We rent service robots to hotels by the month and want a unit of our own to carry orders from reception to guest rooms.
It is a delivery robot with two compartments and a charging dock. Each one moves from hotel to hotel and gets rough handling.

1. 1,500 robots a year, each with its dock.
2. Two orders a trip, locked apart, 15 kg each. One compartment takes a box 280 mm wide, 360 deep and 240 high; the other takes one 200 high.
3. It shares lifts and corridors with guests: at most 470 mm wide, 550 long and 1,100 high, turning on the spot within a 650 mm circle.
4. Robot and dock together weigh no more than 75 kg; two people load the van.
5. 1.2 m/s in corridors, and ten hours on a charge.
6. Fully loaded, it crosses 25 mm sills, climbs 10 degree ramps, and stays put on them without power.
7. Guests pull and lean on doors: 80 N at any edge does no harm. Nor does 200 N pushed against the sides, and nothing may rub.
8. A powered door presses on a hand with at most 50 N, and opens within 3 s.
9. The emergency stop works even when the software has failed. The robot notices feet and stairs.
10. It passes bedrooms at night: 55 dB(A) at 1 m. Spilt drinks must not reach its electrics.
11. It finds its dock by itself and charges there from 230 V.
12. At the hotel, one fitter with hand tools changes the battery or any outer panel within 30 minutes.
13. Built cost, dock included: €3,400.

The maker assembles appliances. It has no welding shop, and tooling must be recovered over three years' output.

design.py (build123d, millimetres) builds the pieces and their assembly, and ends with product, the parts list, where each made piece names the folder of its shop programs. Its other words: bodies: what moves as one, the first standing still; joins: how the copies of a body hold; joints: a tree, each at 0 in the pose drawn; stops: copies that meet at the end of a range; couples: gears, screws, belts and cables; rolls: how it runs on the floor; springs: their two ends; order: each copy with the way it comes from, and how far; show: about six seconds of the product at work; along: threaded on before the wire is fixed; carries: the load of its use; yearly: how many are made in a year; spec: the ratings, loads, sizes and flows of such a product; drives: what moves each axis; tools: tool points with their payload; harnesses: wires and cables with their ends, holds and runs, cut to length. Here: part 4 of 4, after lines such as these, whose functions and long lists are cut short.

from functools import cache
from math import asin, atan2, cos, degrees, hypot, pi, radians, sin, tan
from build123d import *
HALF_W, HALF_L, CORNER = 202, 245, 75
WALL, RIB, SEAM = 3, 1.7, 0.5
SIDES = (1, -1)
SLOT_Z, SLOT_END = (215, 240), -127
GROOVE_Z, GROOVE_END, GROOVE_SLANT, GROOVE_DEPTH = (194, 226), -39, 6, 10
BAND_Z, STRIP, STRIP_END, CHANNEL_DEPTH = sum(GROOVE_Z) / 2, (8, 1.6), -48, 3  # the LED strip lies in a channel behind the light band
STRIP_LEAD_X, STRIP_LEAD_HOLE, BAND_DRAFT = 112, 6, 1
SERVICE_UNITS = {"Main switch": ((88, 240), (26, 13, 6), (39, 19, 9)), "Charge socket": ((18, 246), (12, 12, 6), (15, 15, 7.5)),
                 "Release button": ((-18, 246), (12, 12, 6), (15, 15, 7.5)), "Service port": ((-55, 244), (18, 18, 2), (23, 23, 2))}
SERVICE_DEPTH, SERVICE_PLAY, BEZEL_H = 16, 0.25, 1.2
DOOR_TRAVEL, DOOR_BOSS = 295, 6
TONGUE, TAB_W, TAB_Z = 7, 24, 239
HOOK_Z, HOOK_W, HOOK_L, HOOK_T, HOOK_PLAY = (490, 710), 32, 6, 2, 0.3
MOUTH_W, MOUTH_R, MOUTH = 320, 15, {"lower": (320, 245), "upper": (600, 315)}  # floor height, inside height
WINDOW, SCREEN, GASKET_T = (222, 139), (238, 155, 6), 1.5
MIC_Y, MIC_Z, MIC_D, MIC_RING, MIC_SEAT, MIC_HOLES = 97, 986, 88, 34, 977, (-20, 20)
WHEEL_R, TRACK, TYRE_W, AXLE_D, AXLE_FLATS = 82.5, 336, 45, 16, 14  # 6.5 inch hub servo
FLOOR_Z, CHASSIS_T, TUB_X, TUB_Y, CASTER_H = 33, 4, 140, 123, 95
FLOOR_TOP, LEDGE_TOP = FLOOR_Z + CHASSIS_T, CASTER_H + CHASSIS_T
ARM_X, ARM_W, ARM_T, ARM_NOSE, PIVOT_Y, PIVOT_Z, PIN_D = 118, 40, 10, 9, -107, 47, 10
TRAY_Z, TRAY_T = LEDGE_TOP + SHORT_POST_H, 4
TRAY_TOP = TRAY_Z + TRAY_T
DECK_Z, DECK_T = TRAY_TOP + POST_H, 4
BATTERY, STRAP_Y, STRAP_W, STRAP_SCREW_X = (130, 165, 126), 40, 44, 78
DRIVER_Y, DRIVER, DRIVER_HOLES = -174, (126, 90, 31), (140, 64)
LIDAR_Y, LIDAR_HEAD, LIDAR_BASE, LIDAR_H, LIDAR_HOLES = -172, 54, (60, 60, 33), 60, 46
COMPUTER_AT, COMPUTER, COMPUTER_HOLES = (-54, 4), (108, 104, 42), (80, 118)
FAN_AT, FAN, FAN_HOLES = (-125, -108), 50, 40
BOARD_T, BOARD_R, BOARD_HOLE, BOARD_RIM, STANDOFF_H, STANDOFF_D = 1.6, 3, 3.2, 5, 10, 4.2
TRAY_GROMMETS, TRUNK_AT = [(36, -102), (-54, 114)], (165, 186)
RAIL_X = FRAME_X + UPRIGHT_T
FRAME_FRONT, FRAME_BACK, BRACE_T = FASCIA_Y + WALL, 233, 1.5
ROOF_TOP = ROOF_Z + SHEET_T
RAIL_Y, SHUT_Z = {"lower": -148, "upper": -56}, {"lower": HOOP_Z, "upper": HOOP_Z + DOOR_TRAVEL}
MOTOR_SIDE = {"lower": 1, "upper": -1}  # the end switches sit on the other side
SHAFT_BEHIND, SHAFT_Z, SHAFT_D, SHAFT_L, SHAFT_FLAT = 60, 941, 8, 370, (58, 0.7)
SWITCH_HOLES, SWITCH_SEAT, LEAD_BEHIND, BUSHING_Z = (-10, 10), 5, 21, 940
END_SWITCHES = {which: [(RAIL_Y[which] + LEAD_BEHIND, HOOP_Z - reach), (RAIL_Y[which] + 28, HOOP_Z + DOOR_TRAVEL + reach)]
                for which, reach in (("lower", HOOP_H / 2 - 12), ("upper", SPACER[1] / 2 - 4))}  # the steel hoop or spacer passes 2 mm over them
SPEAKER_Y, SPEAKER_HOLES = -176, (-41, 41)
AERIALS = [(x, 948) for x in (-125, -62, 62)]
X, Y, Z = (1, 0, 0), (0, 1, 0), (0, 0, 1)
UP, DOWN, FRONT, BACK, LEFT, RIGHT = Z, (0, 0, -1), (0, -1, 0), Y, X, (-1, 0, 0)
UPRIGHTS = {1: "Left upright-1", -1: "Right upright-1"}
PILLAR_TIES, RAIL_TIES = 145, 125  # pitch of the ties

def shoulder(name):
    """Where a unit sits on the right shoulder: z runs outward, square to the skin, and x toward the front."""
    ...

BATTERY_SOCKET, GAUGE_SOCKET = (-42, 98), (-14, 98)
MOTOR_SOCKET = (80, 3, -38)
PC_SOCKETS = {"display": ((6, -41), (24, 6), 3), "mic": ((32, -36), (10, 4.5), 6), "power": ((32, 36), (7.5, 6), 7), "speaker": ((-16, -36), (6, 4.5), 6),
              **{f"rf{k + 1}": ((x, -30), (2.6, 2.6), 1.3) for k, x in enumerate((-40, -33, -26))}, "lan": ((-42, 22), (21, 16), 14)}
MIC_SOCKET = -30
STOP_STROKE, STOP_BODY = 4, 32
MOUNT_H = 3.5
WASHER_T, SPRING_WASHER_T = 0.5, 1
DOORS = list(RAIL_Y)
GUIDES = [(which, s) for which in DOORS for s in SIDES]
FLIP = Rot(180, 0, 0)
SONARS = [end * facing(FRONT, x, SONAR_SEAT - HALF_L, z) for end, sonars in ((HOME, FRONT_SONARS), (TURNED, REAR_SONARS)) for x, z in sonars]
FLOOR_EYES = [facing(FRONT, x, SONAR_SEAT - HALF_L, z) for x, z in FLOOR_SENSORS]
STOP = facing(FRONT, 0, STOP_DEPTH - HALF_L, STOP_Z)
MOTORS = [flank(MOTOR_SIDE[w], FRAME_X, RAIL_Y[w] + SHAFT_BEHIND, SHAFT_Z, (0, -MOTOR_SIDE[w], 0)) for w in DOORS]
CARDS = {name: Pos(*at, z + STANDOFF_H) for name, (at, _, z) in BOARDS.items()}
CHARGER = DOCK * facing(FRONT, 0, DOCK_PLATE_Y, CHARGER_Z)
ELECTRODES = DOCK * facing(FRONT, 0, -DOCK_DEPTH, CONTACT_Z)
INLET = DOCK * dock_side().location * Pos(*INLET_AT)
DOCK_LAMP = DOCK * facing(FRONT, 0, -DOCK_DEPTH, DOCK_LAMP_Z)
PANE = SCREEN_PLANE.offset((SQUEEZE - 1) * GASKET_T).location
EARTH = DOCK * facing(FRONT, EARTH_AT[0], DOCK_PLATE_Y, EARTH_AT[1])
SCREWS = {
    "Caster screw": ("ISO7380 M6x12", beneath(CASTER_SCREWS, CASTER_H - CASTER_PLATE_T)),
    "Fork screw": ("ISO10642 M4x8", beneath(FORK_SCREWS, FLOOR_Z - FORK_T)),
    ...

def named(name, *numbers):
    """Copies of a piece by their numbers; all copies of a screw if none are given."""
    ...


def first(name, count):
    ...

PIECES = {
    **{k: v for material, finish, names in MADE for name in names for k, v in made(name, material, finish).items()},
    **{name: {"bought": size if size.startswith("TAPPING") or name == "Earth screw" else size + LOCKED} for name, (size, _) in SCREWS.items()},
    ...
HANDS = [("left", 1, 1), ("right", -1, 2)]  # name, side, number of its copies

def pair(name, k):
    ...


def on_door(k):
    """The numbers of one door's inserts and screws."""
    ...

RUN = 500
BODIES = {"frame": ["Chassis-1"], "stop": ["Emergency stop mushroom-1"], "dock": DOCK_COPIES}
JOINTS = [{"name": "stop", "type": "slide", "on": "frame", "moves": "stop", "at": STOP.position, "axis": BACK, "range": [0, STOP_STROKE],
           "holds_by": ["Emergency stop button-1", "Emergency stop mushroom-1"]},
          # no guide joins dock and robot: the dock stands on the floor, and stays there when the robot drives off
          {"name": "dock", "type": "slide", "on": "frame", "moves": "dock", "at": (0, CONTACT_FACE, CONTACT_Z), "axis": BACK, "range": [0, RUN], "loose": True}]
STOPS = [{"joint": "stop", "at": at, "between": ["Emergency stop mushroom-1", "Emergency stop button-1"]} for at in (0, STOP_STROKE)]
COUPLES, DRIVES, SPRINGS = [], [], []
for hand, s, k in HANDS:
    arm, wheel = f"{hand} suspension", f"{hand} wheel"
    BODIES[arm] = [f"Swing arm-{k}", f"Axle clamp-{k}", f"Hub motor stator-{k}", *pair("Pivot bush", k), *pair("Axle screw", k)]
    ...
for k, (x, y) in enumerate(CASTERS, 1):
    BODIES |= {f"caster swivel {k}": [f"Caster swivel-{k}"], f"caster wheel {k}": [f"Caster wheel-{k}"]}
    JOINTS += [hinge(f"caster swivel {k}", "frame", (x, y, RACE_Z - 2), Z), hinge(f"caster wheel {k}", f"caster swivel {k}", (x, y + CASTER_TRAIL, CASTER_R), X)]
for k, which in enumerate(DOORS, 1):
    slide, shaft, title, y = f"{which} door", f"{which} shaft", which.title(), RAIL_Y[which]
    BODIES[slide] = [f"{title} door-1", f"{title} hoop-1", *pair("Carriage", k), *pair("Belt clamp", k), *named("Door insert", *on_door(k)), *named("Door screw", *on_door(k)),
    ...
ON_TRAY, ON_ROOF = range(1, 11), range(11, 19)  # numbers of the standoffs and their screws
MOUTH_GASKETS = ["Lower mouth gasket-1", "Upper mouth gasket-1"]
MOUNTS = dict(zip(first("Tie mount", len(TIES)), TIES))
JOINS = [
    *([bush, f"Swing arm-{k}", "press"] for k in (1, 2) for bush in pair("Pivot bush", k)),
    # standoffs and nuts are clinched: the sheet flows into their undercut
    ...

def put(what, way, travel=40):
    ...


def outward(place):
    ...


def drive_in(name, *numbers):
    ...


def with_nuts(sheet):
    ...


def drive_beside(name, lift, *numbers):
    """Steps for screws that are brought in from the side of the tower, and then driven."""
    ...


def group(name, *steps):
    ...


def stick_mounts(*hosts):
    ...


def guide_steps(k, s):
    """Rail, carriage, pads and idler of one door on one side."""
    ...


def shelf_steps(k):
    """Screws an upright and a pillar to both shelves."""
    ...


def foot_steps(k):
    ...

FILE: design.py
def shaft_steps(k, which):
    """The gearbox hangs on the shaft, which the bearings centre, before it is screwed tight."""
    s = MOTOR_SIDE[which]
    ends = [(2 * k - 2 + j, (side, 0, 0)) for _, side, j in HANDS]
    steps = [*(put([f"Bearing outer ring-{n}", f"Bearing inner ring-{n}"], out) for n, out in ends),
             {"put": [f"Door motor-{k}", f"Door motor output-{k}"], "path": [(-2 * s, 0, 0), (0, 0, 60)]},
             put(f"Cross shaft-{k}", (-s, 0, 0), SHAFT_L + 10), *drive_in("Gearbox screw", *range(4 * k - 3, 4 * k + 1))]
    for n, out in ends:
        steps += [put(f"Pulley-{n}", out), *drive_in("Set screw", n),
                  {"put": [f"Belt-{n}"], "in_place": "wound"},  # the endless belt is laid over the slackened idler, which then tensions it
                  put(f"Belt clamp-{n}", out)]
    return steps


def door_steps(k, which):
    title = which.title()
    return [group(f"{which} leaf", {"put": [f"{title} door-1"]}, put(named("Door insert", *on_door(k)), BACK, 10), *([put("Brush strip-1", BACK, 80)] if which == "upper" else []),
                  put(f"{title} hoop-1", BACK, 80), *drive_in("Door screw", *on_door(k))),
            put(f"@{which} leaf", FRONT, 240), *drive_in(f"{title} hoop screw"), *drive_in(f"{title} clamp screw")]


def skirt_steps(k, end, sonars):
    out, inward = (FRONT, BACK) if k == 1 else (BACK, FRONT)
    return [{"put": [f"{end} skirt-1"]}, *stick_mounts(f"{end} skirt-1"), put(pair("Lamp board", k), out, 60), *drive_in("Lamp screw", *range(4 * k - 3, 4 * k + 1)),
            put([f"Left diffuser-{k}", f"Right diffuser-{k}"], out, 70), put(named("Sonar", *sonars), inward, 260), *drive_in("Sonar screw", *range(2 * sonars[0] - 1, 2 * sonars[-1] + 1))]


def hang(panel, way):
    """A panel comes in low, and is pushed up behind the cap's rim; a side panel then slides forward onto the jamb's rib."""
    unhook = [] if way == BACK else [(0, HOOK_L, 0)]
    return {"put": [panel], "path": [*unhook, (0, 0, -TONGUE - 0.5), tuple(100 * v for v in way)]}


ORDER = [
    *with_nuts("Chassis-1"),
    *(put([f"Caster plate-{k}", f"Caster swivel-{k}", f"Caster wheel-{k}"], DOWN, 70) for k in range(1, 5)), *drive_in("Caster screw"),
    put(first("Pivot fork", 2), DOWN, 60), *drive_in("Fork screw"), put(first("Buffer", 2), UP, 70),
    put(first("Short post", 4), UP), *drive_in("Post screw", 1, 2, 3, 4), put("Servo driver-1", UP, 100), *drive_in("Driver screw"), *stick_mounts("Chassis-1"),
    *(step for hand, s, k in HANDS for step in (
        group(f"{hand} drive", {"put": [f"Swing arm-{k}"]}, put(f"Pivot bush-{2 * k - 1}", LEFT, 10), put(f"Pivot bush-{2 * k}", RIGHT, 10),
              put([f"Hub motor stator-{k}", f"Hub motor rotor-{k}", f"Tyre-{k}"], UP, 100), put(f"Axle clamp-{k}", UP, 100), *drive_in("Axle screw", 2 * k - 1, 2 * k)),
        put(f"@{hand} drive", UP, 200), put(f"Pivot pin-{k}", (-s, 0, 0), 60), put(f"Pin clip-{k}", UP, 40))),
    put(first("Wheel guard", 2), UP, 100), *drive_in("Guard screw"), put(first("Suspension spring", 2), UP, 90),
    group("tray", {"put": ["Tray-1"]}, put(named("Standoff", *ON_TRAY), DOWN, 15), put(first("Grommet", 2), UP, 10), put(first("Post", 4), UP), *drive_in("Post screw", 5, 6, 7, 8),
          put(first("Spring seat", 2), DOWN), *drive_in("Seat screw"), put(pair("Buffer", 2), DOWN), *stick_mounts("Tray-1")),
    put("@tray", UP, 100), *drive_in("Post screw", 9, 10, 11, 12),
    group("lidar", {"put": ["Lidar plate-1"]}, put("Lidar-1", UP), *drive_in("Lidar screw")), put("@lidar", UP, 100),
    put(["Navigation computer-1", "Fan-1", "Power board-1", "Control board-1"], UP, 100), *drive_in("Tray screw", *range(1, 9)), *drive_in("Fan screw"), *drive_in("Board screw", *ON_TRAY),
    group("strap", *with_nuts("Battery strap-1"), put("Battery pad-1", DOWN, 140)),
    group("battery", {"put": ["Battery hatch-1"]}, put("Battery-1", UP), put("@strap", UP, 140), *drive_in("Battery strap screw")),
    put("@battery", DOWN, 180), *drive_in("Hatch screw"),
    *(group(f"{name.lower()} {k}", *with_nuts(f"{name}-{k}")) for name in ("Seam strap", "Shelf") for k in (1, 2)),
    group("roof", *with_nuts("Top plate-1"), put(named("Standoff", *ON_ROOF), DOWN, 15), *stick_mounts("Top plate-1")),
    group("frame", {"put": ["Deck-1"]}, put(pair("Grommet", 2), UP, 10), *stick_mounts("Deck-1"), put("Sill-1", UP), *drive_in("Sill screw"),
          put([UPRIGHTS[1], "Rear pillar-1", "Rear brace-1"], UP), *foot_steps(1), *drive_in("Foot screw", 3, 4),
          put("@shelf 1", RIGHT), put("@shelf 2", RIGHT), *shelf_steps(1), *drive_in("Frame screw", 5, 6, 11, 12),
          put([UPRIGHTS[-1], "Rear pillar-2"], RIGHT), *shelf_steps(2), *foot_steps(2)),  # the shelves set the tower's width
    put("@frame", UP, 250), *drive_in("Post screw", 13, 14, 15, 16), put("@seam strap 1", LEFT), put("@seam strap 2", RIGHT), *drive_beside("Strap screw", 13, 1, 2, 3, 4),
    *(step for k, (_, s) in enumerate(GUIDES, 1) for step in guide_steps(k, s)),
    *(put([*pair("End sensor", k), f"Small grommet-{k}"], (-MOTOR_SIDE[w], 0, 0)) for k, w in enumerate(DOORS, 1)), *drive_in("Sensor screw"),
    *stick_mounts(*UPRIGHTS.values(), *first("Rear pillar", 2)),
    put("Lower liner-1", FRONT, 450), put("Upper liner-1", FRONT, 450), *drive_in("Liner screw"),
    put("@roof", UP, 60), *drive_in("Frame screw", *range(13, 19)), *drive_in("Pillar screw", 5, 6),
    *(step for k, which in enumerate(DOORS, 1) for step in shaft_steps(k, which)),
    put(["Door board-1", "Screen computer-1", "Speaker-1"], UP), *drive_in("Board screw", *ON_ROOF), *drive_in("Speaker screw"),
    group("fascia", {"put": ["Fascia-1"]}, put(MOUTH_GASKETS, BACK), put("Shaft brush-1", FRONT)),
    put("@fascia", FRONT, 100), *drive_in("Fascia screw"), put(first("Aerial", 3), UP, 20),
    *door_steps(1, "lower"), put("Hoop spacer-1", LEFT), put("Hoop spacer-2", RIGHT), *drive_in("Spacer screw"), *door_steps(2, "upper"),
    group("cap", {"put": ["Cap-1"]}, put(first("Cap insert", 4), DOWN), put(["Screen gasket-1", "Microphone gasket-1"], DOWN, 70), put("Touchscreen-1", DOWN, 70), put(first("Screen pad", 2), DOWN, 70),
          put([*first("Screen bar", 2), "Microphone array-1"], DOWN, 70), *drive_in("Screen screw"), *drive_in("Microphone screw")),
    put("@cap", UP, 80), *drive_beside("Cap screw", 36, 1, 2, 3, 4),
    hang("Side panel-1", LEFT), hang("Side panel-2", RIGHT), hang("Rear panel-1", BACK), *drive_in("Panel screw"),
    group("front skirt", *skirt_steps(1, "Front", [1]), put(["Emergency stop button-1", "Emergency stop mushroom-1"], FRONT, 70), put("Button nut-1", BACK, 240),
          put(first("Floor sensor", 2), UP), *drive_in("Floor sensor screw")),
    group("rear skirt", *skirt_steps(2, "Rear", [2, 3, 4]), put("LED strip-1", BACK, 210), put("Light band-1", BACK, 210),
          put("Contact carrier-1", BACK), put(first("Charging contact", 2), BACK), *drive_in("Contact screw"),
          put(first("Terminal lock washer", 2), FRONT, 250), put(first("Terminal post", 2), FRONT, 250), *drive_in("Terminal screw")),
    *({"put": [f"@{end} skirt"], "path": [(0, 12 * s, 0), (0, 0, -2), (0, 250 * s, 0)]} for end, s in (("front", -1), ("rear", 1))), *drive_in("Seam screw"), *drive_in("Skirt screw"),
    # each unit of the shoulder is plugged to its leads, which hang out of its hole, and snapped in
    *(put([f"{name}-1", *(["Main switch rocker-1"] if name == "Main switch" else [])], outward(shoulder(name))) for name in SERVICE_UNITS),
    group("dock back", *with_nuts("Dock plate-1"), put("Charger-1", FRONT, 100), *drive_in("Charger screw"), put("Earth lock washer-1", FRONT), *drive_in("Earth screw")),
    group("dock", {"put": ["Dock case-1"]}, put(first("Dock insert", 4), BACK, 100), put(first("Dock spacer", 4), BACK, 100), put("Dock lamp-1", FRONT),
          put(["Electrode block-1", *first("Electrode", 2)], FRONT), *drive_in("Electrode screw"), put("Mains inlet-1", outward(INLET)), put("@dock back", BACK, 120), *drive_in("Dock screw")),
    put("@dock", BACK, 60),
]

# ---------------------------------------------------------------- wiring
def sonar_pins(k):
    return ["+5V", f"TRIG{k}", f"ECHO{k}", "GND"]


# the nets of each plug on the boards, from pin 1 on
PINS_OF = {
    "battery": ["GND", "BAT"], "drives": ["GND", "VDRIVE"], "dock": ["DOCK", "GND"], "service": ["CORD", "GND", "SWITCH", "+24V"],
    "computer": ["+12V_BASE", "GND"], "12 V": ["+12V_AUX", "GND"], "gauge": ["CANH", "CANL"],
    "link": ["+12V", "+5V", "GND", "GND", "DRIVE_EN", "VOLTS", "DOCKED", "CANH", "CANL", "STOP_A", "STOP_B", "VBRAKE", "CORDED"],
    "trunk": ["VDOOR", "+12V_TOP", "CANH", "GND", "GND", "CANL"], "driver": ["CANH", "CANL", "GND", "STOP_B"], "brake": ["BRAKE_FEED", "BRAKE"],
    "floor sensors": [net for k in (1, 2) for net in ("+5V", f"FLOOR_TX{k}", f"FLOOR_RX{k}", "GND")],
    "CAN": ["CANH", "CANL", "GND"], "release": ["STOP_A", "RELEASE"], "lamp": ["+12V", "LAMP"], "screen computer": ["+12V_TOP", "GND"],
    "front skirt": ["+12V", "LAMP_FRONT"] * 2 + sonar_pins(1) + ["STOP_A", "STOP_B", "STOPPED", "GND"],
    "rear skirt": ["+12V", "LAMP_REAR", "+12V", "LAMP_BAND"] + sonar_pins(2) + sonar_pins(3) + sonar_pins(4),
    **{f"{w} motor": [f"{w.upper()}_M1", f"{w.upper()}_M2", "+5V", "GND", f"{w.upper()}_A", f"{w.upper()}_B"] for w in DOORS},
    **{f"{w} sensors": ["+5V", f"{w.upper()}_BOTTOM", "GND", "+5V", f"{w.upper()}_TOP", "GND"] for w in DOORS},
}
COLOURS = {"GND": "black", "+5V": "red", "+12V": "yellow", "CANH": "white", "CANL": "green", "TRIG": "blue", "ECHO": "grey", "LAMP": "violet", "STOP": "orange"}
POWER, CONTROL, DOOR_CARD, NAVIGATOR, SERVO, TABLET = "Power board-1", "Control board-1", "Door board-1", "Navigation computer-1", "Servo driver-1", "Screen computer-1"


def header(board, ref, **more):
    return {"board": board, "ref": ref, **more}


def socket(on, by, at, out, row=X, **more):
    return {"on": on, "by": by, "at": tuple(at), "out": out, "row": row, **more}


def behind(on, by, place, depth, **more):
    """An end on the back of a unit that faces outward."""
    return socket(on, by, (place * Pos(0, 0, -depth)).position, outward(place * FLIP), tuple(Plane(place).x_dir), **more)


def computer_port(by, x, way):
    return socket(NAVIGATOR, by, (COMPUTER_AT[0] + x, COMPUTER_AT[1] + way[1] * COMPUTER[1] / 2, TRAY_TOP + 18), way)


def driver_port(by, x, y, way):
    return socket(SERVO, by, (x, DRIVER_Y + y, LEDGE_TOP + 16), way, Y if way[0] else X)


def battery_port(by, at):
    return socket("Battery-1", by, (at[0], BATTERY[1] / 2 + 1.5, FLOOR_Z + at[1]), BACK)


def tablet_port(name, by, out=UP, **more):
    at, size, high = PC_SOCKETS[name]
    mouth = Pos(*at, BOARD_T + high / 2) * Pos(*(way * v / 2 for way, v in zip(out, (*size, high))))
    return socket(TABLET, by, (CARDS["Screen computer"] * mouth).position, out, **more)


def ties(d, *lanes):
    """The holds t1, t2 and on along these rows of mounts, for a bundle d across."""
    mounts = [(mount, way, at, run) for name in lanes for mount, (lane, _, way, at, run) in MOUNTS.items() if lane == name]
    return {f"t{k}": {"tie": mount, "at": tuple(Vector(at) + Vector(way) * (MOUNT_H + d / 2)), "along": run} for k, (mount, way, at, run) in enumerate(mounts, 1)}


def wires(nets, size, amps, start, end, from_pin=1, to_pin=1):
    """Wires from pin to pin, both counting up."""
    colour = lambda net: next((c for stem, c in COLOURS.items() if net.startswith(stem)), "red" if amps > 0.5 else "brown")
    return [[net, f"{start}.{from_pin + k}", f"{end}.{to_pin + k}", f"{size} {colour(net)}", amps] for k, net in enumerate(nets)]


def cable(kind, d, nets, amps, start, end, from_pin=1):
    cores = [[net, str(from_pin + k), str(k + 1), colour, amps] for k, (net, colour) in enumerate(zip(nets, "brown black blue white green yellow grey pink".split()))]
    return {"kind": kind, "d": d, "from": start, "to": end, "cores": cores}


def ready_made(kind, d, start="a", end="b", amps=0.1):
    return {"kind": kind, "d": d, "from": start, "to": end, "amps": amps}


def taut(start, end, pitch):
    """A run that is drawn straight from tie to tie."""
    return [item for k in range(start, end + 1) for item in (pitch + 0.5, f"t{k}")][1:]


def covered(cover, *via):
    return {"via": list(via), "cover": cover}


def harness(name, after, ends, holds, runs, **contents):
    return {"name": name, "after": after, "ends": ends, "holds": holds, "runs": runs, **contents}


def wheel_harness(hand, s, k):
    """The motor's own lead leaves the axle, follows the swing arm and is tied past its pivot."""
    wall, out = s * DRIVER[0] / 2, (s, 0, 0)
    ends = {"hub": socket(f"Hub motor stator-{k}", "lead", (s * (ARM_X - ARM_W / 2), 0, WHEEL_R), (-s, 0, 0), Z, pitch=0.5),
            "phases": driver_port("MR60", wall, -6, out), "encoder": driver_port("JST PH 8", wall, -30, out), "brake": header(CONTROL, f"J{7 + k}", keyed="either fits")}
    x, y = TRAY_GROMMETS[0]
    runs = [covered("sleeve", "hub", 175, (s * 76, -30, 86), (s * 80, -95, 102), "t1"), ["t1", 70, (s * 102, -166, 118), "phases"], ["t1", 110, (s * 108, -184, 112), "encoder"],
            ["t1", 145 - 25 * s, (s * 80, -160, 136), "g1", 140, (x + s * 4, y - 12, TRAY_Z - 10), (x + s * 4, y, TRAY_Z), (x + 12, -76, 210), "brake"]]
    holds = {**ties(7.4, f"{hand} wheel"), "g1": {"by": "tape", "on": "Tray-1", "at": (x + s * 12, y - 38, TRAY_Z - 1.2), "along": Y}}
    return harness(f"{hand.title()} wheel", POWER, ends, holds, runs, wires=wires("UVW", "AWG16 silicone", 10.4, "hub", "phases")
                   + wires(["+5V", "GND", "HALL_U", "HALL_V", "HALL_W", "ENC_A", "ENC_B", "NTC"], "AWG28 flex", 0.05, "hub", "encoder", 4)
                   + wires(PINS_OF["brake"], "AWG26 flex", 0.3, "hub", "brake", 12))


def motor_harness(k, which, ref, *way):
    ends = {"motor": behind(f"Door motor-{k}", "JST PH 6", MOTORS[k - 1] * Pos(*MOTOR_SOCKET), 0), "board": header(DOOR_CARD, ref, keyed="by length")}
    nets = PINS_OF[f"{which} motor"]
    return harness(f"{which.title()} door motor", DOOR_CARD, ends, ties(4, f"{which} motor"), [covered("twisted", "motor", *way, "board")],
                   wires=wires(nets[:2], "AWG24", 0.9, "board", "motor") + wires(nets[2:], "AWG26", 0.02, "board", "motor", 3, 3))


def sensor_harness(k, which, ref, *way):
    """Both leads climb the upright between carriage and belt, and come in over the top plate."""
    s, y, nets = -MOTOR_SIDE[which], RAIL_Y[which], PINS_OF[f"{which} sensors"]
    ends = {name: socket(f"End sensor-{2 * k - 1 + j}", "lead", (s * (RAIL_X + 5), u, v + 14), UP, Y, pitch=0.8) for j, (name, (u, v)) in enumerate(zip(("bottom", "top"), END_SWITCHES[which]))}
    holds = ties(5.2, f"{which} rail", f"{which} sensors")
    rise = lambda end, hold: holds[hold]["at"][2] - ends[end]["at"][2]
    through = [(s * 180, y + 26, BUSHING_Z - 12), (s * 168, y + 28, BUSHING_Z), (s * 158, y + 28, BUSHING_Z)]
    runs = [["bottom", rise("bottom", "t1") + 0.5, *taut(1, 5, RAIL_TIES), way[0], *through, *way[1:], "board"], ["top", rise("top", "t4") + 2, "t4"]]
    return harness(f"{which.title()} door sensors", DOOR_CARD, {**ends, "board": header(DOOR_CARD, ref, fitted_in_place=True, keyed="by length")}, holds, runs,
                   cables=[cable("3x0.08 cable", 3, nets[:3], 0.02, "board", "bottom"), cable("3x0.08 cable", 3, nets[3:], 0.02, "board", "top", 4)])


def skirt_harness(k, end, ref, sonars, after, d, runs, lights, **more):
    """Lamps and sonars of a skirt share one plug; its first four pins feed the lights."""
    nets = PINS_OF[f"{end} skirt"]
    ends = {"board": header(CONTROL, ref), **{f"lamp{j}": header(lamp, "J1") for j, lamp in enumerate(pair("Lamp board", k), 1)},
            **{f"sonar{j}": behind(f"Sonar-{j}", "JST PH 4", SONARS[j - 1], BOARD_T + 6) for j in sonars}, **more}
    others = [w for j, name in enumerate(list(ends)[3:], 1) for w in wires(nets[4 * j:4 * j + 4], "AWG26", 0.06, "board", name, 4 * j + 1)]
    return harness(f"{end.title()} skirt", after, ends, ties(d, f"{end} plug", f"{end} skirt"), runs, wires=lights + others)


def unit_end(name, by, **more):
    return behind(f"{name}-1", by, shoulder(name), SERVICE_DEPTH, **more)


FRONT_LIGHTS = [w for j in (1, 2) for w in wires(["+12V", "LAMP_FRONT>LAMP"], "AWG26", 0.05, "board", f"lamp{j}", 2 * j - 1)]
REAR_LIGHTS = [*wires(["+12V", "LAMP_REAR"], "AWG26", 0.1, "board", "splice"), *(w for j in (1, 2) for w in wires(["+12V", "LAMP_REAR>LAMP"], "AWG26", 0.05, "splice", f"lamp{j}")),
               *wires(["+12V", "LAMP_BAND"], "AWG26", 0.25, "board", "band", 3)]


# Rails, all from the power board:
#   VBAT      25.6 V, fuse 20 A   battery, on leads that bear 21 A; charged from the contacts or the side socket through a diode each and a fuse of 7 A
#   VDRIVE    25.6 V, 17 A        behind the stop relay, precharged: servo driver, set to take no more, and from it phases, Hall sensors and encoder of each hub motor;
#                                 both hubs take 12 A at rated torque and the robot's top speed
#   VBRAKE    25.6 V, fuse 1 A    behind the stop relay, over the link: both wheel brakes, which the control board lifts
#   VDOOR     25.6 V, fuse 4 A    behind the stop relay, up the trunk: both bridges of the door board
#   +24V      25.6 V, fuse 5 A    behind the main switch: converters; through a fuse of 1.5 A the release button and the stop button's first contact
#   +12V_BASE 3 A                 navigation computer; through a fuse of 1 A each, lidar and fan (+12V_AUX) and over the link the lamps and the light band (+12V)
#   +12V_TOP  3 A                 up the trunk: door controller with encoders and end sensors; screen computer with touchscreen, microphones, speaker and radios
#   +5V       1 A                 over the link: control board, sonars and floor sensors
# The control board reads the stop button's second contact, commands wheels and doors over CAN, and reads the battery's gauge there.
# The first contact feeds the relay's coil and the servo driver's stop input, so the wheels slow down without controller or CAN.
# A capacitor holds the relay for 0.6 to 1.2 s, in which a moving door backs off 70 mm; then the drives are dead and the brakes fall in.
# The control board finds a welded relay by VBRAKE. While the release button is held it lifts the brakes, and the robot can be pushed.
LIDAR_BACK, PATCH = LIDAR_Y + LIDAR_BASE[1] / 2, ("Cat6 slim patch cable", 3.8)
STRIP_BACK = HALF_L - GROOVE_DEPTH - CHANNEL_DEPTH
CHARGER_END = [(CHARGER * Pos(s * 78, 0, 24)).position for s in SIDES]
HARNESSES = [
    *(wheel_harness(*hand) for hand in HANDS),
    harness("Battery", "@battery", {"pack": battery_port("XT60", BATTERY_SOCKET), "board": header(POWER, "J1", keyed="male")}, {},  # long enough to lower the pack out before it is unplugged
            [["pack", 300, (-30, 150, 122), (-62, 170, 126), (-60, 128, 146), (-54, 119, 180), (-42, 126, 232), "board"]], wires=wires(PINS_OF["battery"], "AWG12 silicone", 20, "board", "pack")),
    harness("Battery gauge", "@battery", {"pack": battery_port("JST PH 2", GAUGE_SOCKET), "board": header(POWER, "J10", keyed="by colour")}, {},
            [covered("twisted", "pack", 300, (10, 140, 112), (60, 180, 140), (96, 172, 196), "board")], wires=wires(PINS_OF["gauge"], "AWG26", 0.05, "board", "pack")),
    harness("Drive supply", POWER, {"board": header(POWER, "J2", keyed="female"), "driver": driver_port("XT60", -30, DRIVER[1] / 2, BACK)}, ties(10.7, "drives"),
            [["board", 190, (-40, 102, 232), (-54, 109, 180), (-58, 106, 154), (-76, 84, 152), "t1", 117, "t2", 115, (-66, -102, 152), (-36, -97, 128), "driver"]],
            wires=wires(PINS_OF["drives"], "AWG12 silicone", 20, "board", "driver")),
    harness("Link", POWER, {"a": header(POWER, "J6"), "b": header(CONTROL, "J1")}, {}, [["a", 75, (72, 59, 215), "b"]], wires=wires(PINS_OF["link"], "AWG24", 0.5, "a", "b")),
    harness("Computer supply", POWER, {"a": header(POWER, "J5", keyed="by colour"), "b": computer_port("pluggable 3.81 2", 14, BACK)}, {},
            [covered("twisted", "a", 120, (20, 80, 218), (-32, 82, 198), "b")], wires=wires(PINS_OF["computer"], "AWG22", 1.3, "a", "b")),
    harness("Computer bus", POWER, {"a": header(CONTROL, "J5"), "b": computer_port("JST PH 3", 38, BACK)}, {},
            [covered("twisted", "a", 85, (20, 54, 206), (-8, 70, 194), "b")], wires=wires(PINS_OF["CAN"], "AWG26", 0.05, "a", "b")),
    harness("Driver bus", POWER, {"a": header(CONTROL, "J4"), "b": driver_port("JST PH 4", 36, DRIVER[1] / 2, BACK)}, {},
            [covered("twisted", "a", 160, (36, -76, 208), (*TRAY_GROMMETS[0], TRAY_Z), (36, -106, 128), "b")], wires=wires(PINS_OF["driver"], "AWG26", 0.05, "a", "b")),
    harness("Lidar and fan", POWER, {"a": header(POWER, "J8", keyed="either fits"), "b": header(POWER, "J9", keyed="either fits"),
                                     "lidar": socket("Lidar-1", "lead", (10, LIDAR_BACK, 186), BACK), "fan": socket("Fan-1", "lead", (FAN_AT[0] + FAN / 2, FAN_AT[1], TRAY_TOP + 4), LEFT, Y)},
            ties(2.6, "lidar"), [["lidar", 60, "t1", 140, "t2", 60, (2, 68, 186), (4, 72, 204), "a"], ["fan", 125, (-12, -108, 175), "t1"], ["t2", 65, (14, 67, 186), (19, 72, 204), "b"]],
            wires=wires(PINS_OF["12 V"], "AWG26", 0.3, "a", "lidar") + wires(PINS_OF["12 V"], "AWG26", 0.1, "b", "fan")),
    harness("Lidar network", POWER, {"a": socket("Lidar-1", "lead", (-12, LIDAR_BACK, 190), BACK), "b": computer_port("RJ45", 10, FRONT)}, {}, [["a", 85, "b"]], cables=[ready_made(*PATCH)]),
    harness("Tower network", DOOR_CARD, {"a": computer_port("RJ45", -34, BACK), "b": tablet_port("lan", "RJ45", RIGHT, row=Y)},
            ties(PATCH[1], "network", "right pillar"), [["a", 55, "t1", 180, (-135, 175, 198), (-TRUNK_AT[0], TRUNK_AT[1], DECK_Z), *taut(2, 6, PILLAR_TIES), 100, (-160, 184, 925), "b"]],
            cables=[ready_made(*PATCH)]),
    harness("Trunk", DOOR_CARD, {"a": header(POWER, "J7"), "b": header(DOOR_CARD, "J1")}, ties(6.4, "left pillar", "trunk"),
            [covered("braid", "a", 145, (140, 160, 222), (*TRUNK_AT, DECK_Z), *taut(1, 5, PILLAR_TIES), 105, (160, 184, 924), "t6", 100, (90, 160, 940), (98, 140, 964), "b")],
            wires=[w for pin, net in enumerate(PINS_OF["trunk"], 1) for w in wires([net], *(("AWG24", 0.05) if "CAN" in net else ("AWG20", 1.5)), "a", "b", pin, pin)]),
    motor_harness(1, "lower", "J3", 70, (102, -152, 932), "t1", 143, "t2", 65, (101, 50, 954)),
    motor_harness(2, "upper", "J4", 105, (-72, 72, 936), "t1", 95, (34, 62, 955)),
    sensor_harness(1, "lower", "J5", 122, "t6", 90, (-72, -118, 934), "t7", 80, (-2, -104, 927), "t8", 93, "t9", 100, (22, 78, 958)),
    sensor_harness(2, "upper", "J6", 148, (133, -10, 927), "t6", 95, (125, 76, 956)),
    harness("Screen supply", DOOR_CARD, {"a": header(DOOR_CARD, "J2"), "b": tablet_port("power", "JST XH 2")}, {}, [covered("twisted", "a", 110, (16, 166, 958), "b")],
            wires=wires(PINS_OF["screen computer"], "AWG22", 1, "a", "b")),
    harness("Aerials and speaker", "Aerial-1",
            {**{f"aerial{k}": socket(f"Aerial-{k}", "lead", (x, FRAME_FRONT + 1.6, z), BACK) for k, (x, z) in enumerate(AERIALS, 1)},
             **{f"rf{k}": tablet_port(f"rf{k}", "U.FL", exit=FRONT, keyed="by colour") for k in (1, 2, 3)},
             "speaker": socket("Speaker-1", "lead", (-25, SPEAKER_Y + 15, ROOF_TOP + 8), BACK), "audio": tablet_port("speaker", "JST PH 2")}, ties(3, "radio"),
            [["aerial1", 85, "t1"], ["aerial2", 60, "t1"], ["aerial3", 170, (0, -172, 950), "t1"], ["speaker", 60, (-50, -156, 928), "t1"], ["t1", 101, "t2", 131, "t3"],
             *(["t3", 50, f"rf{k}"] for k in (1, 2, 3)), ["t3", 60, (-64, 118, 948), "audio"]],
            wires=wires(["AUDIO", "GND"], "AWG26", 0.6, "audio", "speaker"), cables=[ready_made("coax 1.13", 1.13, f"rf{k}", f"aerial{k}") for k in (1, 2, 3)]),
    harness("Display", DOOR_CARD, {"a": tablet_port("display", "FFC 40", FRONT), "b": socket("Touchscreen-1", "FFC 40", (PANE * Pos(-40, 68, -SCREEN[2] - 2.5)).position, BACK)}, {},
            [{"via": ["a", 254, (-40, 84, 932), (-40, 84, 950), (-40, 150, 950), (-40, 150, 962), (-40, 48, 968), "b"], "dressed": True}], cables=[ready_made("FFC 40-way 0.5 pitch", 0.3, amps=0.3)]),
    harness("Microphones", DOOR_CARD, {"a": tablet_port("mic", "JST PH 4"), "b": socket("Microphone array-1", "JST PH 4", (0, MIC_Y + MIC_SOCKET, MIC_SEAT - BOARD_T - 5), DOWN)}, {},
            [covered("twisted", "a", 250, (-8, 150, 960), (4, 205, 950), (20, 190, 955), (8, 130, 958), (0, 90, 948), "b")], wires=wires(["+5V", "USB_DM", "USB_DP", "GND"], "AWG28", 0.1, "a", "b")),
    skirt_harness(1, "front", "J2", [1], "Button nut-1", 5,
                  [covered("tape", "board", 97, (79, -70, 206), "t1", 290, (110, -148, 182), (160, -150, 192), (140, -180, 200), (88, -184, 196), (86, -224, 194), "t2"), ["t2", 140, (90, -214, 186), (128, -176, 180), "lamp1"],
                   ["t2", 75, (18, -213, 193), "sonar1"], ["t2", 125, (38, -218, 168), (24, -176, 150), "stop"], ["t2", 135, (0, -216, 182), "t3", 135, (-90, -214, 186), (-128, -176, 180), "lamp2"]],
                  FRONT_LIGHTS, stop=behind("Emergency stop button-1", "solder", STOP, STOP_BODY, pitch=4)),

    harness("Floor sensors", "Floor sensor screw-1",
            {"board": header(CONTROL, "J10"), **{f"eye{k}": behind(f"Floor sensor-{k}", "lead", place * Pos(0, -5), BOARD_T, pitch=1.2) for k, place in enumerate(FLOOR_EYES, 1)}},
            {"g1": {"by": "tape", "on": "Front skirt-1", "at": (0, -140, SLOT_Z[1] + WALL + 1), "along": Y}},
            [["eye1", 150, (50, -190, 246), "g1"], ["eye2", 150, (-50, -190, 246), "g1"], covered("tape", "g1", 290, (-30, -100, 238), (-70, -64, 232), (-20, -34, 230), "board")],
            wires=[w for k in (1, 2) for w in wires(PINS_OF["floor sensors"][4 * k - 4:4 * k], "AWG28", 0.08, "board", f"eye{k}", 4 * k - 3)]),
    skirt_harness(2, "rear", "J3", [2, 3, 4], "Contact screw-1", 5.6,
                  [covered("tape", "board", 85, (112, 14, 206), "t1", 370, (156, 100, 190), (140, 165, 186), (55, 185, 190), (116, 212, 204), "t2"),
                   ["t2", 115, (128, 178, 184), "lamp2"], ["t2", 75, (122, 208, 228), "sonar2"], ["t2", 55, "t3", 70, (6, 208, 228), "sonar3"],
                   ["t3", 64, "splice", 64, "t4", 70, (-122, 208, 228), "sonar4"], ["t4", 110, (-128, 178, 184), "lamp1"], ["t4", 32, "band"]],
                  REAR_LIGHTS, band=socket("LED strip-1", "solder", (-STRIP_LEAD_X, STRIP_BACK, BAND_Z), FRONT, Z, pitch=1.5),
                  splice={"by": "splice", "at": (-27, STRIP_BACK - WALL - MOUNT_H - 2.8, BAND_Z), "along": RIGHT}),
    harness("Charging contacts", "Terminal screw-1",
            {"board": header(POWER, "J3"), **{name: socket(f"Terminal screw-{k}", "ring M4", SCREWS["Terminal screw"][1][k - 1].position, LEFT, FRONT) for name, k in (("plus", 2), ("minus", 1))}},
            ties(4.9, "contacts"), [["plus", 68, "t1"], ["minus", 92, "t1"], covered("twisted", "t1", 300, (50, 215, 182), (-28, 195, 196), (50, 165, 222), "board")],
            wires=wires(["DOCK"], "AWG18", 5, "board", "plus") + wires(["GND"], "AWG18", 5, "board", "minus", 2)),
    harness("Service panel", "Post screw-13",
            {"power": header(POWER, "J4"), "control": header(CONTROL, "J6"), "switch": unit_end("Main switch", "spade 4.8", pitch=8),
             "jack": unit_end("Charge socket", "spade 2.8", pitch=5), "button": unit_end("Release button", "spade 2.8", pitch=5)},
            ties(4.8, "service"), [["switch", 160, (-142, 76, 210), "t1"], ["jack", 145, (-152, 24, 202), "t1"], ["button", 150, (-150, -18, 206), "t1"],
                                   ["t1", 86, "t2", 61, "t3", 150, (68, 50, 238), (74, 116, 220), "power"], ["t2", 90, (14, 4, 226), "control"]],
            wires=wires(PINS_OF["service"][:2], "AWG18", 5, "power", "jack") + wires(PINS_OF["service"][2:], "AWG20", 2, "power", "switch", 3) + wires(PINS_OF["release"], "AWG26", 0.6, "control", "button")),
    harness("Service port", "Post screw-13", {"a": computer_port("USB-A", -30, FRONT), "b": unit_end("Service port", "JST PH 4")}, {},
            [["a", 210, (-90, -108, 196), (-128, -108, 214), (-150, -62, 232), "b"]], cables=[ready_made("USB cable", 3.5, amps=0.5)]),
    harness("Dock mains", "Earth screw-1", {"inlet": behind("Mains inlet-1", "spade 4.8", INLET, 20, pitch=8), "charger": socket("Charger-1", "lead", CHARGER_END[0], LEFT, Z),
                                            "earth": socket("Earth screw-1", "ring M4", (EARTH * Pos(0, 0, WASHER_T)).position, RIGHT, FRONT)}, {},
            [covered("sleeve", "charger", 140, (108, 322, 190), "inlet"), ["earth", 140, (80, 345, 134), "inlet"]],
            wires=[["L", "inlet.1", "charger.1", "0.75 mm2 brown", 1.2], ["N", "inlet.3", "charger.2", "0.75 mm2 blue", 1.2], ["PE", "inlet.2", "earth.1", "0.75 mm2 green-yellow"]]),
    harness("Dock output", "Earth screw-1", {"a": socket("Charger-1", "lead", CHARGER_END[1], RIGHT, Z), "b": behind("Electrode block-1", "spade 4.8", ELECTRODES, 8, pitch=10)}, {},
            [covered("twisted", "a", 260, (-108, 345, 170), (-40, 345, 112), "b")], wires=wires(PINS_OF["dock"], "AWG18", 5, "a", "b")),
    harness("Dock lamp", "Dock lamp-1", {"a": socket("Charger-1", "JST XH 2", (CHARGER * Pos(-50, 35, 24)).position, UP), "b": behind("Dock lamp-1", "lead", DOCK_LAMP, SERVICE_DEPTH)}, {},
            [covered("twisted", "a", 150, (-40, 355, 315), "b")], wires=wires(["LAMP", "GND"], "AWG26", 0.01, "a", "b")),
]

product = {
    "name": "Hotel delivery robot",
    "yearly": 1500,
    "pieces": PIECES,
    "bodies": BODIES,
    "joins": JOINS,
    "joints": JOINTS,
    "stops": STOPS,
    "couples": COUPLES,
    "springs": SPRINGS,
    "drives": DRIVES,
    "rolls": {"along": FRONT, "wheels": [[f"{hand} wheel", f"Tyre-{k}"] for hand, _, k in HANDS] + [[f"caster wheel {k}", f"Caster wheel-{k}"] for k in range(1, 5)]},
    "tools": [{"on": f"{which.title()} liner-1", "at": (0, 15, floor), "payload_kg": 15} for which, (floor, _) in MOUTH.items()],
    "carries": [{"on": [f"{which.title()} liner-1"], "newtons": 150} for which in MOUTH],
    "harnesses": HARNESSES,
    "order": ORDER,
    "show": [{"light": True, "seconds": 0.3}, {"move": {"roll": RUN, "dock": RUN}, "seconds": 1.5},
             {"move": {"upper door": -DOOR_TRAVEL}, "seconds": 1.2}, {"move": {"upper door": 0}, "seconds": 1},
             {"move": {"lower door": DOOR_TRAVEL}, "seconds": 1.2}, {"move": {"lower door": 0}, "seconds": 1}, {"move": {"roll": 0, "dock": 0}, "seconds": 1.5}],
    "spec": {"size": [420, None, 986], "grams": 67000, "volts": 25.6, "watts": 60, "run_hours": 10},
}
